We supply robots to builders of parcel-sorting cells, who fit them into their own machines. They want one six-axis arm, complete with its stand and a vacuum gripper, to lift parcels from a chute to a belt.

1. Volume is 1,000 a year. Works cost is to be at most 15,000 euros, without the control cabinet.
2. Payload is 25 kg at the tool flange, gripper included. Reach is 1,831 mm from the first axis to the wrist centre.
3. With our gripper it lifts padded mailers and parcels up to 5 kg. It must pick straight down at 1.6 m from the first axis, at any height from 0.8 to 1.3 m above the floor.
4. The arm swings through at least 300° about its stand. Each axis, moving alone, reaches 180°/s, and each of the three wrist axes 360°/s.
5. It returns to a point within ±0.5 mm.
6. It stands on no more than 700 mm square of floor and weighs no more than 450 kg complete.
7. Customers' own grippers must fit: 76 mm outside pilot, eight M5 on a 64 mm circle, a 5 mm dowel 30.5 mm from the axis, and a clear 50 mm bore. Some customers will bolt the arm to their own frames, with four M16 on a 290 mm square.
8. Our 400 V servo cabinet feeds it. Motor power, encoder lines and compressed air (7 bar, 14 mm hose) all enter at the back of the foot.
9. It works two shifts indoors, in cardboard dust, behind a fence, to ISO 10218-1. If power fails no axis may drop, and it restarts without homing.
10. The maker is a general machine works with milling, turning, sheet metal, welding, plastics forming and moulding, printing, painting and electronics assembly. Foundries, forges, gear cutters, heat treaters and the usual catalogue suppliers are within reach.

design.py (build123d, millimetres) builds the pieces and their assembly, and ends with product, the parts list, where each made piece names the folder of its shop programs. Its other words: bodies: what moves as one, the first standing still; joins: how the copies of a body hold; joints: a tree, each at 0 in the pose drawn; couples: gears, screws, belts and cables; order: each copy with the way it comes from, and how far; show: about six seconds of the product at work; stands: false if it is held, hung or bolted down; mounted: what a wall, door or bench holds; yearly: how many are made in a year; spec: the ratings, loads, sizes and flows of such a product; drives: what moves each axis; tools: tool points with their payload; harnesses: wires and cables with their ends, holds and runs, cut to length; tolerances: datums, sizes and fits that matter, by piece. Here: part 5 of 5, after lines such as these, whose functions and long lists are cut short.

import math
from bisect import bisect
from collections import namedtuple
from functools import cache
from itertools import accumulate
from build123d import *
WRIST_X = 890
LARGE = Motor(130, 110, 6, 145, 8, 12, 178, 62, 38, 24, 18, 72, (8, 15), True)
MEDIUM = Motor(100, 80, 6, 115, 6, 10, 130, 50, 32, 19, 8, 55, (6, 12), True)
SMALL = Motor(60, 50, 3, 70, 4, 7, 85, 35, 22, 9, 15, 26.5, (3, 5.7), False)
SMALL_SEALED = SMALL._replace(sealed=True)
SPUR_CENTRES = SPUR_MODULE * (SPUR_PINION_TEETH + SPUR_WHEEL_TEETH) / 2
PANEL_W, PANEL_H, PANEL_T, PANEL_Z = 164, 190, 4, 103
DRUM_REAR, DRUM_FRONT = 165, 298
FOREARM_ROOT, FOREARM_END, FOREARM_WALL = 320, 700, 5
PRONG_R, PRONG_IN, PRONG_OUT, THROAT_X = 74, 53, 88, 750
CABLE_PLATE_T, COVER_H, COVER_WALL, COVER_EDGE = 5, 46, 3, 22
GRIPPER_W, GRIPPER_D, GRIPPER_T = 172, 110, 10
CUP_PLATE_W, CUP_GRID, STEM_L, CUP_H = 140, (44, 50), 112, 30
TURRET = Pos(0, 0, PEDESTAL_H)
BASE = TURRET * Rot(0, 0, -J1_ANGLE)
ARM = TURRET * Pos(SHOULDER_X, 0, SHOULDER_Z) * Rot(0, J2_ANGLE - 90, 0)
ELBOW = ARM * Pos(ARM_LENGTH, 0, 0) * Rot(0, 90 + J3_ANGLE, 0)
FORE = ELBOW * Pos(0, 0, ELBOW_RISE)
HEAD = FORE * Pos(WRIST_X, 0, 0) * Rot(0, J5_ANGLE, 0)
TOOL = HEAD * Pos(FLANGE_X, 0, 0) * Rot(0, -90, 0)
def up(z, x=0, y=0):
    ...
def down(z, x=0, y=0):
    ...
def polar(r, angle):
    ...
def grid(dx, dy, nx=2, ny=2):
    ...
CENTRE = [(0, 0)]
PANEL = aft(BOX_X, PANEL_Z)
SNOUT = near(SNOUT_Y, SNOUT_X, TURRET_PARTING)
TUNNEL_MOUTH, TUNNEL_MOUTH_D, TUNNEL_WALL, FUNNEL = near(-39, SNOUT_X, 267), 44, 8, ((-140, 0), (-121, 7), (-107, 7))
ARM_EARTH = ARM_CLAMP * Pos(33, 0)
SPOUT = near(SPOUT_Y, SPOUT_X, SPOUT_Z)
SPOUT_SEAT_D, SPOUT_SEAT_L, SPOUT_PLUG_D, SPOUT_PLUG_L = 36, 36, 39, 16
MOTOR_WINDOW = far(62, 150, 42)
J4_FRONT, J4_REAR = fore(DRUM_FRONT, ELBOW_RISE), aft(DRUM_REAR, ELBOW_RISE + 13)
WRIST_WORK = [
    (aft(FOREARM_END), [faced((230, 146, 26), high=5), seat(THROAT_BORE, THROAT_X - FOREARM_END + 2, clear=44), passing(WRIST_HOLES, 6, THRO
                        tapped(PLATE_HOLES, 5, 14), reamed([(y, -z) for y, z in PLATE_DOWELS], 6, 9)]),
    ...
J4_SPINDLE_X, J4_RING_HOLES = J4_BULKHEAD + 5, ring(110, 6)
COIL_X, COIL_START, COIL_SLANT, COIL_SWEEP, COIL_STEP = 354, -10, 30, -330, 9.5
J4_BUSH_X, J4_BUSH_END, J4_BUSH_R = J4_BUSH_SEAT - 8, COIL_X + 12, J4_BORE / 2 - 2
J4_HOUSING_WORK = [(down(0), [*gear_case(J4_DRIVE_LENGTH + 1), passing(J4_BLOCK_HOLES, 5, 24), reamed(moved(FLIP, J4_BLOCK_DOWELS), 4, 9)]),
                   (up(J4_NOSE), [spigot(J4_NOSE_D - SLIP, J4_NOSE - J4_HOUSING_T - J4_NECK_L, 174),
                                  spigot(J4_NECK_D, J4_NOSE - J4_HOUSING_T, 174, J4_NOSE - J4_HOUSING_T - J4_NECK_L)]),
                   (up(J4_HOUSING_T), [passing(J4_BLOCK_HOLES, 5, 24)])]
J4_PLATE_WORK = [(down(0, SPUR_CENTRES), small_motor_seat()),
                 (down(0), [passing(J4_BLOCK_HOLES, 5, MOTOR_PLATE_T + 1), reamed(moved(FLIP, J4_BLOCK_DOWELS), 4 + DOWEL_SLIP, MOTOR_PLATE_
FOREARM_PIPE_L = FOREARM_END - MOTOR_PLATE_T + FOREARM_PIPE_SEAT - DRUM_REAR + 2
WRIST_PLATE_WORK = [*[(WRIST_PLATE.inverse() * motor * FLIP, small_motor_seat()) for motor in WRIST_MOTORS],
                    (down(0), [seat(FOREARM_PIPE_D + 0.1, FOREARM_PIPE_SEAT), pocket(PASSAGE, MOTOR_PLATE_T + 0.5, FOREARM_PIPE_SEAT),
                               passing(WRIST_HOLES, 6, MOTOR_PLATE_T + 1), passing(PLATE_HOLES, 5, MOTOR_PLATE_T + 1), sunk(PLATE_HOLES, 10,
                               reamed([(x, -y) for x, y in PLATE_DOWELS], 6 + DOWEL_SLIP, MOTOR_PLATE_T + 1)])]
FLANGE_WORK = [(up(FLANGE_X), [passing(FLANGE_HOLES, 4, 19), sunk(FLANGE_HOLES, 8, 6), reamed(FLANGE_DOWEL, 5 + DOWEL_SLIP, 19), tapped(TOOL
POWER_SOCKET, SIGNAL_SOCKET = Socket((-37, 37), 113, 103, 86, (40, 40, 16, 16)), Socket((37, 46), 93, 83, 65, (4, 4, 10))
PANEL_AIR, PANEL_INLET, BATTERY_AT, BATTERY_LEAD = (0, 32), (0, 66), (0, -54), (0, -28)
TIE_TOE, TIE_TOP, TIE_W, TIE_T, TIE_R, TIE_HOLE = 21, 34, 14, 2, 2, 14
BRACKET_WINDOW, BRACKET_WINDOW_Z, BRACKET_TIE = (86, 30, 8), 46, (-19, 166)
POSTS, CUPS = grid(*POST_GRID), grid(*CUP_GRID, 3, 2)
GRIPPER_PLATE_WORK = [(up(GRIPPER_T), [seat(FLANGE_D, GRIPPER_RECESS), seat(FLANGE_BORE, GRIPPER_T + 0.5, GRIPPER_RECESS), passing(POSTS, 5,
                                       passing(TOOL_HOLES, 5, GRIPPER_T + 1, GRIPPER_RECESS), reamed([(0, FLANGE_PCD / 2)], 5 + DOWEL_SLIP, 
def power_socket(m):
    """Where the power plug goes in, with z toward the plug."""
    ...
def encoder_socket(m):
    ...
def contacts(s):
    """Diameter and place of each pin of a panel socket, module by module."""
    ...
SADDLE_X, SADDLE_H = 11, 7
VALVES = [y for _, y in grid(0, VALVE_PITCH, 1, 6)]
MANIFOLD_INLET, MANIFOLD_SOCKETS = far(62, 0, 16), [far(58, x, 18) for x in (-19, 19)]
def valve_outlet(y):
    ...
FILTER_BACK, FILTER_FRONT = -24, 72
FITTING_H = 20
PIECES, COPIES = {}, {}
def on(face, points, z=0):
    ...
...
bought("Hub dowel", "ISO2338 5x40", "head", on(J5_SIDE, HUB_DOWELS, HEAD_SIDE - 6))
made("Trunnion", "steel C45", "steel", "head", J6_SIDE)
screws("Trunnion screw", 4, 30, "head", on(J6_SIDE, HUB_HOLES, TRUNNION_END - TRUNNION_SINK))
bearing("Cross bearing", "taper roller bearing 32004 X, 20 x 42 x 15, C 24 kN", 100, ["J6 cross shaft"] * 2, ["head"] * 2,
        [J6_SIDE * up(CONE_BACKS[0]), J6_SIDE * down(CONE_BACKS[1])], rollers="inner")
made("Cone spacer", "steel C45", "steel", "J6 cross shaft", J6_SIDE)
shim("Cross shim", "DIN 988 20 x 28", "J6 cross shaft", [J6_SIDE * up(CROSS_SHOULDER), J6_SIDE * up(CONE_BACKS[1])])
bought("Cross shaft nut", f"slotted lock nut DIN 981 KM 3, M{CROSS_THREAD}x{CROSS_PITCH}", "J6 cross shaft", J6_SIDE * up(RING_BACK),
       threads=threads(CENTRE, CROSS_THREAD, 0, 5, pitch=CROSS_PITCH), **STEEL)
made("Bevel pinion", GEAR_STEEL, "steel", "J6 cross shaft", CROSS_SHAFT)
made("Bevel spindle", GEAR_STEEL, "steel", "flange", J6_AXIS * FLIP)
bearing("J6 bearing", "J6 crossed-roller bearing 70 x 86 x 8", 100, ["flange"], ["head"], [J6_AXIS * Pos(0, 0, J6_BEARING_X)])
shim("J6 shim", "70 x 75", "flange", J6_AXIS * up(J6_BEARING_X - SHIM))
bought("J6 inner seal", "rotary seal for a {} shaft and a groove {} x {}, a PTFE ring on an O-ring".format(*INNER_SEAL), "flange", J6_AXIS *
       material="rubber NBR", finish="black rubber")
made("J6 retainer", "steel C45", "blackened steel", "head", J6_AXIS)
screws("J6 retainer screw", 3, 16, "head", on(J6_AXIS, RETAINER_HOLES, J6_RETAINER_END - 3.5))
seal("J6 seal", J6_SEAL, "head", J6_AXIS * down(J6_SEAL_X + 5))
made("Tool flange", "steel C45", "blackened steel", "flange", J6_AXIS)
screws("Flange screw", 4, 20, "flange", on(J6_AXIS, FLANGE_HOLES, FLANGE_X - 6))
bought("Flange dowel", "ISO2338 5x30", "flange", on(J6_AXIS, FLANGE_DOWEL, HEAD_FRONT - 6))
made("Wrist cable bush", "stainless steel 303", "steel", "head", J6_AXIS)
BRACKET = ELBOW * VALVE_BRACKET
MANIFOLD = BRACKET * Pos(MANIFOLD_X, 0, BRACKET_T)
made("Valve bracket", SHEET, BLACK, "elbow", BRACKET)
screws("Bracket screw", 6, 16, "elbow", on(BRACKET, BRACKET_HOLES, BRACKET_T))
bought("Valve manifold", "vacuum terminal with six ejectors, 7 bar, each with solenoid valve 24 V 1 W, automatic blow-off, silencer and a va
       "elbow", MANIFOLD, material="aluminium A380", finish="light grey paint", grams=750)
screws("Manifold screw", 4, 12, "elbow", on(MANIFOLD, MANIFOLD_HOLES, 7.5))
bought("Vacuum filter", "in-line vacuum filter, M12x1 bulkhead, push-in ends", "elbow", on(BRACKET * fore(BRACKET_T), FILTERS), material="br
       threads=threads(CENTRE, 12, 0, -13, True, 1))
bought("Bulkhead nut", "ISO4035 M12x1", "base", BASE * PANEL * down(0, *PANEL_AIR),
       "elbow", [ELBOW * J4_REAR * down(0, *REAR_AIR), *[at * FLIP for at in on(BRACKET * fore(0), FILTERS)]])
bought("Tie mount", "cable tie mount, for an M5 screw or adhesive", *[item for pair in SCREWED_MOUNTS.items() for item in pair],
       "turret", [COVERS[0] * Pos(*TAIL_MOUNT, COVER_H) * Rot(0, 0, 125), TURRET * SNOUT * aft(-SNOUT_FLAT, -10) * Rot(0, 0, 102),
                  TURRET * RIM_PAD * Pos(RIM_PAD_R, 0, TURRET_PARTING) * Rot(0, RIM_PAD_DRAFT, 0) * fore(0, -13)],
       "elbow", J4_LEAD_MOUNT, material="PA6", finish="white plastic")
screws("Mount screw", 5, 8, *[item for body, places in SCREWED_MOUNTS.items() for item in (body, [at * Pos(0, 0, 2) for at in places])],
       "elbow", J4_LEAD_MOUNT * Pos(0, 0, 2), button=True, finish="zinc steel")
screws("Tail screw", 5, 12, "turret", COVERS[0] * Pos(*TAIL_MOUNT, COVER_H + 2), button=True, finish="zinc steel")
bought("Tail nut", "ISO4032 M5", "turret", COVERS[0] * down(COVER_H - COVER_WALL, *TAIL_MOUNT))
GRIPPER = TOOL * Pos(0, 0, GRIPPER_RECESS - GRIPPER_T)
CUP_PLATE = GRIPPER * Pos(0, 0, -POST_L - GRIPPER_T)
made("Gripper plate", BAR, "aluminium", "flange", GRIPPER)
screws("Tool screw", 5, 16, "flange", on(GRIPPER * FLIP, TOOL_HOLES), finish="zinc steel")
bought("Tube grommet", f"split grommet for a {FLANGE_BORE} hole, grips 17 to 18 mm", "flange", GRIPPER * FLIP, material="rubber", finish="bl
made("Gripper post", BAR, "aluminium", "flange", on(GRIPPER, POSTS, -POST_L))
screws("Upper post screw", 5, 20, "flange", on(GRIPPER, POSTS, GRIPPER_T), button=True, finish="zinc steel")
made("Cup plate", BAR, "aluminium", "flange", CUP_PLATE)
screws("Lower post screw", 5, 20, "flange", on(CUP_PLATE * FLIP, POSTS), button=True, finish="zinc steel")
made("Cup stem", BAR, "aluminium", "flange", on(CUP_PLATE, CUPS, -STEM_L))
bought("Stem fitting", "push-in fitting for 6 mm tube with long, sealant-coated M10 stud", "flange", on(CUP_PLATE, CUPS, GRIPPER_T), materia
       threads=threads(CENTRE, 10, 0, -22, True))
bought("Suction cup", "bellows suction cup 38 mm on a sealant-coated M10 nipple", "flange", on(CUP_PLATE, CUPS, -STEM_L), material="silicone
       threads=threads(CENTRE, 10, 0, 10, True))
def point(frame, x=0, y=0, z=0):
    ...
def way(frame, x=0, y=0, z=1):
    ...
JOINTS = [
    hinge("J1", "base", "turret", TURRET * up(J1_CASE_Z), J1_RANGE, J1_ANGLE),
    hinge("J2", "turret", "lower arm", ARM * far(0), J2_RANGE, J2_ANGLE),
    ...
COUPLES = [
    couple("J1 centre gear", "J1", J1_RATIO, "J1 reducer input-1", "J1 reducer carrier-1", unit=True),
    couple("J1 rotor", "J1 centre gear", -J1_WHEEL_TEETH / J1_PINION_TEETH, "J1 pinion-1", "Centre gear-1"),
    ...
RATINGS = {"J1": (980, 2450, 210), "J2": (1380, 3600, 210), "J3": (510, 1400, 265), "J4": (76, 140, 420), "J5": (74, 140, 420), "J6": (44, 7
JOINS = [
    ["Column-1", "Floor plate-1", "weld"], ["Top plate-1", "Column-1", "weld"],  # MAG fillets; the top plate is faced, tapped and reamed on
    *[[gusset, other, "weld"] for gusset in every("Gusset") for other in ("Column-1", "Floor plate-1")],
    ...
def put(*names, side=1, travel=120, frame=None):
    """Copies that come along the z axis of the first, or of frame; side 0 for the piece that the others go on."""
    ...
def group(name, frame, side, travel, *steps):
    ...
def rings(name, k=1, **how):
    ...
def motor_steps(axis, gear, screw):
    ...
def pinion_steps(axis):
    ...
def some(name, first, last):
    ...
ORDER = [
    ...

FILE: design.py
    *group("J4 spindle", J4_AXIS, 1, 120, put("J4 spindle", side=0), put("J4 ring gear", side=-1), put("J4 ring screw"), put("J4 shim"), rings("J4 bearing"), put("Dowel-1")),
    put("J4 retainer"), put("J4 retainer screw"), put("J4 front seal", side=-1),
    *group("forearm", J4_AXIS, 1, 120, put("Forearm", side=0), put("Wear sleeve", side=-1)),
    put("Root screw", travel=200), put("J4 cable bush", side=-1), put("Bush screw"), put("Tie bracket-9", travel=160), put("Tie screw-9", travel=160),
    *group("wrist", J4_AXIS, 1, FOREARM_PIPE_L + 40,
           put("Wrist housing", side=0), *pinion_steps("J5"), *pinion_steps("J6"), put(*some("Dowel", 2, 3), side=-1), put("Wrist motor plate", side=-1),
           put("Motor plate screw"), *motor_steps("J5", "Spur pinion-2", "Washer screw-2"), *motor_steps("J6", "Spur pinion-3", "Washer screw-3"),
           put("Forearm pipe", travel=200), *[put(plug) for plug in some("Port plug", 2, 5)]),
    put("Wrist screw", travel=300),
    put("J5 seal-1"), put("J5 seal-2"),
    *group("head", J6_AXIS, 1, 200, put("Wrist head", side=0), put("Wrist cable bush"), put("Port plug-6")),
    # each J5 bearing is pressed onto its hub on the bench, by the inner ring, and slides into the fork with it
    *group("J5 hub", J5_SIDE, 1, 120, put("J5 hub", side=0), rings("J5 bearing", 1)),
    put("Hub dowel"), put("J5 shim-1"), put("J5 clamp ring-1"), put(*some("J5 clamp screw", 1, 9)), put("J5 ring gear"), put("J5 hub screw"),
    *group("cross shaft", J6_SIDE, 1, 120, put("Trunnion", side=0), rings("J5 bearing", 2), put("Cross bearing outer ring-1", side=-1), put("Cross bearing outer ring-2", side=-1),
           *group("bevel pinion", J6_SIDE, -1, 120, put("Bevel pinion", side=0), put("Cross shim-1"), put("Cross bearing inner ring-1"), put("Cone spacer")),
           put("Cross bearing inner ring-2", side=-1), put("Cross shim-2")),
    put("Trunnion screw"), put("J5 shim-2"), put("J5 clamp ring-2"), put(*some("J5 clamp screw", 10, 18)), put("J6 ring gear"), put("Cross shaft nut"),
    put("Wrist gasket-1"), put("Wrist cover-1"), put("J5 cover screw"), put("Wrist gasket-2"), put("Wrist cover-2"), put("J6 cover screw"),
    *group("J6 spindle", J6_AXIS, 1, 120, put("Bevel spindle", side=0), put("J6 inner seal", side=-1), put("J6 shim"), rings("J6 bearing"), put("Flange dowel"),
           put("Tool flange"), put("Flange screw")),
    put("J6 retainer"), put("J6 retainer screw"), put("J6 seal", side=-1),
    put("Spout plug"), put("Shoulder cable plate", "Elbow cable plate"), put("Cable plate screw"), put("Grommet", "Snout bush"), put("Cover post"),
    put("Tie bracket-4", "Tie bracket-6"), put("Tie screw-4", "Tie screw-6"),
    *group("panel", BASE * PANEL, 1, 100, put("Connector panel", side=0), put("Board standoff", side=-1), put("Battery board"), put("Board screw"),
           put("Power socket", "Signal socket", "Battery box"), put("Socket screw"), put("Bulkhead union-1", "Air inlet"), put("Bulkhead nut-1", "Socket nut-1")),
    put("Panel screw"),
    *group("rear cover", ELBOW * J4_REAR, 1, 60, put("J4 rear cover", side=0), put("Pipe bush"), put("Pipe bush screw"), put("Pipe seal", side=-1),
           put("Tie bracket-8"), put("Tie screw-8"), put("User socket", "Bulkhead union-2"), put("Bulkhead nut-2", "Socket nut-2")),
    put("Rear cover screw", travel=30), put("Arm hatch", travel=40), put("Hatch screw", travel=30), put("Lid gasket"), put("Forearm lid"), put("Lid screw"),
    *group("shoulder cover", COVERS[0], 1, 120, put("Shoulder cover", side=0), put("Tie mount-5"), put("Tail screw"), put("Tail nut")),
    put("Elbow cover"), put("Cover screw"),
    put("Valve bracket"), put("Bracket screw"), put("Valve manifold", travel=200), put("Manifold screw"), put("Vacuum filter", travel=40),
    put(*some("Bulkhead nut", 3, 8), travel=40),
    put(*some("Tie mount", 1, 3)), put(*some("Mount screw", 1, 3)), put("Tie mount-4"), put("Mount screw-4"), put("Tie mount-6"), put("Tie mount-7", travel=20),
    *group("gripper frame", TOOL, -1, 60, put("Gripper plate", side=0), put("Gripper post", side=-1), put("Upper post screw")),
    put("Tool screw", travel=160), put("Tube grommet", travel=160),
    *group("cups", TOOL, -1, 60, put("Cup plate", side=0), put("Cup stem", side=-1), put("Stem fitting"), put("Suction cup", side=-1)),
    put("Lower post screw", travel=160),
]


# ================================================================ harnesses
# The arm works behind a fence. The controller's own cabinet holds the fuses and the stop circuit, which cuts the amplifiers and lets the brakes fall in.
# Rails: 400 V three-phase from one amplifier an axis, by the power socket, each with its earth: 9 A (24 A at the peak) to J1 and J2 on the 40 A contacts,
#        5 A (14 A) to J3 and 2.5 A (5 A) to J4, J5 and J6 on the 16 A contacts;
#        24 V from the brake outputs, by the signal socket: 0.8 A at most to each brake;
#        5 V, 0.3 A and one RS-485 pair from the servo card to each encoder, by the signal socket, in a screened cable that loses 0.1 V at most;
#        6 V, 0.1 mA from the battery box through the battery board's fuse to each encoder, as the third pair of that cable;
#        24 V, 1 A, 8 inputs and 8 outputs from the signal socket to the user socket, in two screened cables;
#        24 V, 0.3 A from the cell's controller to the six valves and the vacuum switches, by the two cables outside the arm.
# Every wire and jacket in the arm's bundle is insulated for 600 V. Each motor's phases are twisted with their earth, and its brake wires with each other.
# Every screen is landed at both ends: on the frame of its encoder or of the user socket, and on a contact of its own that the cabinet earths.
MOTOR_WIRES = {LARGE: ("AWG16", 9), MEDIUM: ("AWG18", 5), SMALL: ("AWG20", 2.5), SMALL_SEALED: ("AWG20", 2.5)}
POWER_PLUGS = {LARGE: "M23 6", MEDIUM: "M17 6", SMALL: "Micro-Fit 2x3", SMALL_SEALED: "M17 6"}
USER_NETS = {kind: [supply, *[f"{kind}{k}" for k in range(1, 9)]] for kind, supply in (("RI", "+24V user"), ("RO", "0V user"))}
CORE_COLOURS = ["white", "brown", "green", "yellow", "grey", "pink", "blue", "red", "black"]
SIGNAL_CABLE_D, WRIST_LEAD_D = 4.8, 11.2
TUBE, HOSE_D = {"kind": "blue PU hose", "d": 6}, 14


def end(copy, by, frame, **more):
    return {"on": copy, "by": by, "at": point(frame), "out": way(frame), "row": way(frame, 1, 0, 0), **more}


def tie(k, d, inside=False, high=22, slant=0):
    """A bundle of diameter d on the upright of a tie bracket."""
    at = COPIES[f"Tie bracket-{k}"].at
    return {"tie": f"Tie bracket-{k}", "at": point(at, TIE_T + d / 2 if inside else -d / 2, 0, high), "along": way(at, 0, *polar(1, slant))}


def saddle(k, d):
    """A bundle of diameter d on a tie mount."""
    at = COPIES[f"Tie mount-{k}"].at
    return {"tie": f"Tie mount-{k}", "at": point(at, SADDLE_X, 0, SADDLE_H + d / 2), "along": way(at, 1, 0, 0)}


def motor_ends(axis):
    m, at = MOTORS[axis]
    return {f"{axis} power": end(f"{axis} motor brake-1", POWER_PLUGS[m], at * power_socket(m), keyed="axis label and lead length"),
            f"{axis} encoder": end(f"{axis} motor encoder-1", "M12 8" if m.sealed else "Micro-Fit 2x4", at * encoder_socket(m), keyed="axis label and lead length",
                                   **({"exit": way(at)} if m is SMALL_SEALED else {}))}


def motor_wires(k, axis):
    size, amps = MOTOR_WIRES[MOTORS[axis][0]]
    phases = [(f"{axis} U", "red", amps), (f"{axis} V", "white", amps), (f"{axis} W", "black", amps), ("PE", "green-yellow", 0)]
    brake = [(f"{axis} brake+", "yellow"), (f"{axis} brake-", "blue")]
    return [*[[net, f"power.{4 * k + pin}", f"{axis} power.{pin}", f"{size} PTFE 600 V {colour}", load] for pin, (net, colour, load) in enumerate(phases, 1)],
            *[[net, f"signal.{50 + 2 * k + pin}", f"{axis} power.{4 + pin}", f"AWG24 PTFE 600 V {colour}", 0.8] for pin, (net, colour) in enumerate(brake, 1)]]


# A core of a screened cable: where it starts in the base, and its pin at the far end
Core = namedtuple("Core", "net start pin mm2 colour amps")


def encoder_cores(k, axis):
    lines = [("+5V", 0.34, "red", 0.3), ("0V", 0.34, "black", 0.3), ("data A", 0.14, "white", 0.02), ("data B", 0.14, "green", 0.02)]
    return [*[Core(f"{axis} {net}", f"signal.{4 * k + pin}", pin, *more) for pin, (net, *more) in enumerate(lines, 1)],
            Core(f"BAT{k + 1}", f"backup.{2 * k + 1}", 5, 0.14, "orange", 0.01), Core("GND", f"backup.{2 * k + 2}", 6, 0.14, "grey", 0.01),
            Core(f"{axis} screen", f"signal.{43 + k}", 7, 0.14, "clear", 0)]


def user_cores(k, kind):
    return [*[Core(net, f"signal.{24 + 9 * k + pin}", 9 * k + pin, 0.14, colour, 1 if pin == 1 else 0.1) for pin, (net, colour) in enumerate(zip(USER_NETS[kind], CORE_COLOURS), 1)],
            Core(f"{kind} screen", f"signal.{49 + k}", 19 + k, 0.14, "clear", 0)]  # 19 is the socket's earth contact, 20 the tag on its shell


SCREENED = [*[(f"{axis} encoder", encoder_cores(k, axis)) for k, axis in enumerate(sorted(MOTORS))], *[("user", user_cores(k, kind)) for k, kind in enumerate(USER_NETS)]]


def screened_cable(k, to, cores):
    """Its jacket ends in the base, where its cores part for the signal socket and the battery board."""
    return {"kind": f"{len(cores) - 1}x0.14 screened robot cable, 600 V, with drain wire", "d": SIGNAL_CABLE_D, "from": "jackets", "to": to,
            "cores": [[c.net, str(10 * k + i), str(c.pin), f"{c.colour} {c.mm2} mm2", c.amps] for i, c in enumerate(cores, 1)]}


def bared_cores(k, cores):
    return [[c.net, c.start, f"jackets.{10 * k + i}", f"{c.mm2} mm2 PTFE 600 V {c.colour}", c.amps] for i, c in enumerate(cores, 1)]


def about_j4(x, r, angle):
    return point(J4_AXIS, *polar(r, angle), x)


BUSH_LEAD_R = J4_BUSH_R - WRIST_LEAD_D / 2
BUSH_TIE = {"tie": "J4 cable bush-1", "at": about_j4(COIL_X, BUSH_LEAD_R, COIL_START), "along": way(J4_AXIS * Rot(0, 0, COIL_START), 0, *polar(1, 90 + COIL_SLANT))}

COIL = [about_j4(COIL_X + 6 + COIL_STEP * k, 32 + 14 * math.sin(math.pi * k / 16), COIL_START + COIL_SWEEP * k / 14) for k in range(1, 14)]
UNDER_PIPE = [point(FORE, 514, 38, -20), point(FORE, 512, 0, -38), point(FORE, 508, -42, -16)]


def socket_back(copy, places):
    at = COPIES[copy].at * down(-8)
    return end(copy, "solder", at, pins={str(k): point(at, x, -y) for k, (x, y) in enumerate(places, 1)})


def tube(name, start, finish, *via):
    return {"name": name, "ends": {"a": start, "b": finish}, "runs": [["a", *via, "b"]], "cables": [{**TUBE, "from": "a", "to": "b"}]}


def sleeved(*via):
    return {"via": list(via), "cover": "sleeve"}


def wrapped(*via):
    return {"via": list(via), "cover": "spiral"}


def braided(*via):
    return {"via": list(via), "cover": "braid"}


# The earth screws, the split grommet and the spout's plug go in loose, and are closed on the harness when it is laid
ARM_HARNESS = {
    "name": "Arm", "after": "Tie screw-6",
    "ends": {"power": socket_back("Power socket-1", [at for _, at in contacts(POWER_SOCKET)] + grid(0, 72, 1, 2)),  # the last two are the frame's earth terminals
             "signal": socket_back("Signal socket-1", [at for _, at in contacts(SIGNAL_SOCKET)]), "user": socket_back("User socket-1", grid(3.2, 3.2, 4, 5)),
             "air in": end("Bulkhead union-1", "fitting", COPIES["Bulkhead union-1"].at * down(-10)),
             "air out": end("Bulkhead union-2", "fitting", COPIES["Bulkhead union-2"].at * down(-10)),
             "backup": {"board": "Battery board-1", "ref": "J2"}, "jackets": {"by": "strip", "at": point(BASE, -136, 0.5, 56), "along": way(BASE, 1, 0, 0)},
             "earth": {"on": "Earth screw-1", "by": "ring M5", "at": point(COPIES["Earth screw-1"].at), "out": way(BASE, -1, 0.3, 0), "row": [0, 0, -1]},
             "arm earth": {"on": "Earth screw-2", "by": "ring M5", "at": point(COPIES["Earth screw-2"].at), "out": way(ARM, 0.5, 0, 1), "row": way(ARM * ARM_EARTH)},
             **{name: socket for axis in sorted(MOTORS) for name, socket in motor_ends(axis).items()}},
    "holds": {"base": tie(1, 23, True, 24), "turret": tie(2, 12), "shoulder": tie(4, 19, True, 24), "arm": tie(5, 19, True), "elbow": tie(6, 19, True, 24),
              "J4": tie(7, WRIST_LEAD_D, True, 28), "bush": BUSH_TIE, "forearm": tie(9, WRIST_LEAD_D, True, 28, -56), "J4 motor": saddle(8, 8),
              "mouth": {"by": "Tunnel grommet-1", "at": point(TURRET * TUNNEL_MOUTH, z=3), "along": way(TURRET * TUNNEL_MOUTH)},
              "window": {"by": "Split grommet-1", "at": point(ELBOW * MOTOR_WINDOW, z=-3), "along": way(ELBOW * MOTOR_WINDOW)},
              "spout": {"by": "Spout plug-1", "at": point(COPIES["Spout plug-1"].at, z=SPOUT_PLUG_L / 2), "along": way(ELBOW * SPOUT, z=-1)},
              "J1 fork": {"at": point(TURRET, -50, 185, 345), "along": way(TURRET, -1, 0, 0.3)},
              "belly": {"at": point(ELBOW, 210, -40, 88), "along": way(ELBOW, -0.5, 1, 0)}},
    "runs": [
        ["power", 142, point(BASE, -172, -42, 42), point(BASE, -148, -38, 30), point(BASE, -132, -14, 46), "base"],
        ["signal", 75, "jackets"], ["jackets", 28, "base"],
        ["air in", 134, point(BASE, -170, 0, 52), point(BASE, -148, 0, 34), "base"],
        ["backup", 125, point(BASE, -178, 24, 105), point(BASE, -164, 14, 66), "jackets"],
        ["earth", 85, point(BASE, -130, -40, 68), point(BASE, -134, -14, 60), "base"],
        sleeved("base", 400, point(BASE, -55, 6, 42), point(BASE, 0, 14, 60), point(BASE, 8, 16, 160), point(BASE, 8, 16, 245), "turret"),
        sleeved("turret", 105, point(TURRET, 55, 78, 318), "J2 power"),
        sleeved("turret", 200, point(TURRET, 62, 130, 306), point(TURRET, 73, 185, 288), "J2 encoder"),
        sleeved("turret", 210, point(TURRET, 40, 115, 310), point(TURRET, 5, 170, 332), "J1 fork"),
        sleeved("J1 fork", 135, point(TURRET, -108, 160, 372), "J1 power"),
        sleeved("J1 fork", 260, point(TURRET, -130, 190, 405), point(TURRET, -165, 185, 492), "J1 encoder"),
        sleeved("base", 420, point(BASE, -55, -2, 30), point(BASE, 6, -2, 62), point(BASE, 12, 2, 160), point(TURRET, 0, 4, 235), "mouth"),
        sleeved("mouth", 325, point(TURRET * SNOUT, z=-110), point(TURRET * SNOUT, z=-10), point(COVERS[0], 160, 0, 27), "shoulder"),
        braided("shoulder", 620, point(COVERS[0], 30, 0, 28), point(COVERS[0], 0, 0, -2), point(ARM, 40, -206, 10), point(ARM, 250, -195, 50), "arm"),
        ["arm", 92, point(ARM * ARM_EARTH, 2, -8, 22), point(ARM * ARM_EARTH, 20, -30, 14), "arm earth"],
        braided("arm", 580, point(ARM, 660, -172, 50), point(ARM, 800, -175, 10), point(COVERS[1], 0, 0, -2), point(COVERS[1], 30, 0, 28), "elbow"),
        braided("elbow", 165, point(COVERS[1], 218, 0, 27), point(ELBOW * SPOUT, z=-10), "spout", 152, point(ELBOW * SPOUT, z=-130), "belly"),
        sleeved("belly", 135, point(ELBOW, 165, 10, 56), "window"),
        sleeved("window", 105, point(ELBOW, 162, 105, 26), "J3 power"),
        sleeved("window", 155, point(ELBOW, 152, 115, 38), point(ELBOW, 132, 152, 10), "J3 encoder"),
        sleeved("window", 190, point(ELBOW, 160, 100, 70), point(ELBOW, 180, 92, 150), "J4 motor"),
        sleeved("J4 motor", 55, "J4 power"),
        sleeved("J4 motor", 155, point(DRIVES["J4"][1], SPUR_CENTRES, -64, -45), "J4 encoder"),
        braided("belly", 98, point(ELBOW, 195, -10, 112), "J4"),
        sleeved("belly", 168, point(ELBOW, 199, 14, 112), point(ELBOW, 203, 34, 158), "user"),
        ["belly", 135, point(ELBOW, 202, -26, 120), point(ELBOW, 201, -38, 162), "air out"],
        wrapped("J4", 202, about_j4(J4_SPINDLE_X, BUSH_LEAD_R, COIL_START - 24), about_j4(DRUM_FRONT, BUSH_LEAD_R, COIL_START), "bush", 412, *COIL, "forearm"),
        sleeved("forearm", 212, *UNDER_PIPE, "J5 power"), sleeved("forearm", 187, *UNDER_PIPE, "J5 encoder"),
        sleeved("forearm", 80, "J6 power"), sleeved("forearm", 54, "J6 encoder")],
    "wires": [*[wire for k, axis in enumerate(sorted(MOTORS)) for wire in motor_wires(k, axis)],
              *[["PE", f"power.{pin}", f"{stud}.1", "AWG16 PTFE 600 V green-yellow"] for pin, stud in ((25, "earth"), (26, "arm earth"))],
              *[wire for k, (_, cores) in enumerate(SCREENED) for wire in bared_cores(k, cores)]],
    "cables": [*[screened_cable(k, *cable) for k, cable in enumerate(SCREENED)], {**TUBE, "from": "air in", "to": "air out"}],
}
BATTERY_LEADS = {
    "name": "Battery", "after": "Socket screw-1",
    "ends": {"cells": end("Battery box-1", "lead", BASE * PANEL * down(PANEL_T - 5, *BATTERY_LEAD), pitch=2), "board": {"board": "Battery board-1", "ref": "J1"}},
    "runs": [["cells", 36, "board"]],
    "wires": [["+6V", "cells.1", "board.1", "AWG24 red", 0.01], ["GND", "cells.2", "board.2", "AWG24 black", 0.01]],
}
DRESS = {
    "name": "Dress",
    "ends": {"inlet": end("Air inlet-1", "fitting", COPIES["Air inlet-1"].at * down(-14)), "supply": end("Valve manifold-1", "fitting", MANIFOLD * MANIFOLD_INLET),
             # The two cables go on to the cell's controller in a slack loop that J1 drags along; they are cut off in mid-air
             **{name: {"by": "open", "body": "turret", "at": point(TURRET, x, -300, -124), "out": way(TURRET, 0.25, 0, 1)} for name, x in (("outputs", -104), ("inputs", -88))},
             **{name: end("Valve manifold-1", "M12 8", MANIFOLD * socket, keyed="pins and sockets") for name, socket in zip(("valves", "switches"), MANIFOLD_SOCKETS)}},
    "holds": {"turret": tie(3, HOSE_D, True, 26), "tail": saddle(5, HOSE_D), "low": saddle(1, 20), "high": saddle(2, HOSE_D), "loop": saddle(3, 13), "bracket": saddle(4, 12),
              "rim": saddle(7, HOSE_D), "snout": saddle(6, HOSE_D),
              "drop": {"tie": "Shoulder cover-1", "at": point(COVERS[0], 120, 0, COVER_H + 6.5), "along": way(COVERS[0], -1, 0, 0)},
              "elbow": {"tie": "Elbow cover-1", "at": point(COVERS[1], 175, -12, COVER_H + HOSE_D / 2), "along": way(COVERS[1], 1, 0, 0)}},
    "runs": [
        ["inlet", 600, point(BASE, -90, 0, 20), point(BASE, -20, 0, 55), point(BASE, -14, 0, 160), point(TURRET, -14, 0, 255), "turret"],
        ["turret", 178, point(TURRET, -143, -37, 283), point(TURRET, -163, -72, 266), "rim"], ["rim", 118, "snout"],
        ["snout", 120, point(TURRET, -40, -293, 259), "tail"],
        ["tail", 670, point(TURRET, 140, -310, 275), point(TURRET, 165, -312, 339), point(TURRET, 113, -316, 428), point(TURRET, 59, -310, 519),
         point(TURRET, 88, -275, 626), "low"],
        {"via": ["outputs", 462, point(TURRET, -12, -326, 235), "drop"], "cover": "grey conduit 10"},
        {"via": ["inputs", 472, point(TURRET, 0, -310, 70), point(TURRET, 8, -326, 235), "drop"], "cover": "grey conduit 10"},
        sleeved("drop", 480, point(TURRET, 45, -335, 440), point(TURRET, 70, -305, 600), "low"),
        ["low", 329, "high"], sleeved("low", 303, point(ARM, 400, -246, 132), point(ARM, 500, -234, 130), "loop"),
        ["high", 495, point(ARM, 735, -262, 110), point(ARM, 825, -286, 40), point(ELBOW, 70, -278, 10), "elbow"],
        ["elbow", 790, point(ELBOW, 295, -235, 75), point(ELBOW, 300, -120, 55), point(ELBOW, 270, 10, 40), point(ELBOW, 215, 110, 70), point(ELBOW, 140, 160, 105),
         point(ELBOW, 62, 130, 125), "supply"],
        ["loop", 735, point(ELBOW, -228, -185, -103), point(ELBOW, -208, -130, 31), point(ELBOW, -140, -110, 195), "bracket"],
        ["bracket", 300, point(ELBOW, -45, 70, 255), point(ELBOW, 15, 118, 170), "valves"],
        ["bracket", 325, point(ELBOW, -38, 70, 262), point(ELBOW, 50, 116, 178), "switches"]],
    "cables": [{"kind": "black rubber air hose", "d": HOSE_D, "from": "inlet", "to": "supply"},
               {"kind": "8x0.25 yellow robot cable", "d": 6, "from": "outputs", "to": "valves", "amps": 0.3},
               {"kind": "8x0.25 grey robot cable", "d": 6, "from": "inputs", "to": "switches", "amps": 0.1}],
}
FILTER_AT = [COPIES[copy].at for copy in every("Vacuum filter")]
AIR_TUBES = [tube(f"Air {k + 1}", end("Valve manifold-1", "fitting", MANIFOLD * valve_outlet(VALVES[2 * (k % 3) + k // 3])),
                  end(f"Vacuum filter-{k + 1}", "fitting", at * down(FILTER_BACK)), (200, 280)[k // 3], point(BRACKET, -10, VALVES[2 * (k % 3) + k // 3], BRACKET_WINDOW_Z),
                  point(at, 0, -30 - 20 * (k // 3), -60 - 26 * (k // 3))) for k, at in enumerate(FILTER_AT)]
VACUUM_ENDS = {**{f"filter {k}": end(f"Vacuum filter-{k}", "fitting", at * up(FILTER_FRONT)) for k, at in enumerate(FILTER_AT, 1)},
               **{f"cup {k}": end(copy, "fitting", COPIES[copy].at * up(FITTING_H)) for k, copy in enumerate(every("Stem fitting"), 1)}}
VACUUM_HOLDS = {"rear": tie(8, 18, True, 24), "flange": {"by": "Tube grommet-1", "at": point(GRIPPER, z=-2), "along": way(GRIPPER, z=-1)}}


def fanned(name):
    """One tube from its fitting to the hold where the bundle ends."""
    hold = "rear" if "filter" in name else "flange"
    return [name, round((1.13 if hold == "rear" else 1.05) * math.dist(VACUUM_ENDS[name]["at"], VACUUM_HOLDS[hold]["at"])), hold]


SPARE_LOOP = [(128, 135, 58), (75, 195, 50), (0, 180, 25), (-15, 105, 0), (50, 35, -14), (115, 4, -3)]

VACUUM_TUBES = {
    "name": "Vacuum", "ends": VACUUM_ENDS, "holds": VACUUM_HOLDS,
    # The loose tubes make a spare loop beside the valves, so that 1,440 mm share the twist of J4 and J6, and J5 can draw on the slack.
    "runs": [["rear", 1440, *[point(FORE, *at) for at in SPARE_LOOP], point(FORE, DRUM_REAR), point(FORE, FOREARM_ROOT),
              point(FORE, THROAT_X), point(FORE, WRIST_X - 30, 0, 25), point(HEAD, 40), "flange"], *map(fanned, VACUUM_ENDS)],
    "cables": [{**TUBE, "from": f"filter {k}", "to": f"cup {k}"} for k in range(1, len(CUPS) + 1)],
}
HARNESSES = [ARM_HARNESS, BATTERY_LEADS, DRESS, *AIR_TUBES, VACUUM_TUBES]


# ================================================================ tolerances
DOWEL_POSITION = 0.02


def dowel_holes(work):
    """Dowel holes are reamed in one set-up with their twin, or clocked from their pilot, and measured on every piece."""
    return {"features": [{"at": point(face, *p, -f.depth / 3), "d": f.size, "size": "H7", "position": DOWEL_POSITION}
                         for face, features in work for f in features if f.kind == "ream" and f.points != CENTRE for p in f.points]}


TOLERANCES = {name: dowel_holes(work) for name, work in (
    ("Wrist housing", WRIST_WORK), ("Wrist motor plate", WRIST_PLATE_WORK), ("J4 gear housing", J4_HOUSING_WORK), ("J4 motor plate", J4_PLATE_WORK),
    ("Tool flange", FLANGE_WORK), ("Gripper plate", GRIPPER_PLATE_WORK))}

product = {
    "name": "Six-axis parcel-picking robot, 25 kg, with pedestal and vacuum gripper",
    "yearly": 1000,
    "pieces": PIECES,
    "bodies": {body: [copy for copy, c in COPIES.items() if c.body == body] for body in ["base"] + [joint["moves"] for joint in JOINTS]},
    "joins": JOINS,
    "joints": JOINTS,
    "couples": COUPLES,
    "drives": [{"joint": axis, "by": [f"{axis} motor stator-1", f"{axis} motor rotor-1"], "rated": rated, "peak": peak, "speed": speed, "brake": True,
                **({"with": "J5"} if axis == "J6" else {})} for axis, (rated, peak, speed) in RATINGS.items()],
    "tools": [{"on": "Tool flange-1", "at": point(TOOL), "payload_kg": 25}],
    "harnesses": HARNESSES,
    "tolerances": TOLERANCES,
    "order": ORDER,
    "show": [{"move": {"J2": 14, "J3": 2, "J4": 12, "J5": -34}, "seconds": 1}, {"move": {"J2": -14, "J3": 6, "J4": 0, "J5": 8}, "seconds": 1},
             {"move": {"J1": -175, "J2": -20, "J3": 24, "J5": -4, "J6": 90}, "seconds": 1.6}, {"move": {"J2": 2, "J3": 26, "J5": -28}, "seconds": 0.8},
             {"move": {"J1": 0, "J2": 0, "J3": 0, "J5": 0, "J6": 0}, "seconds": 1.8}],
    "stands": False,
    "mounted": ["Floor plate-1"],
    # The arm weighs about 250 kg; pedestal, valve unit and gripper are estimated at 130 kg
    "spec": {"grams": 380000,
             "flows": [{"of": "air", "bar": 0.8, "in": point(at, z=-STEM_L - CUP_H + 5), "out": point(at, z=GRIPPER_T + FITTING_H - 2), "open": {}, "bore": 3.5}
                       for at in on(CUP_PLATE, CUPS[:1])]},
}
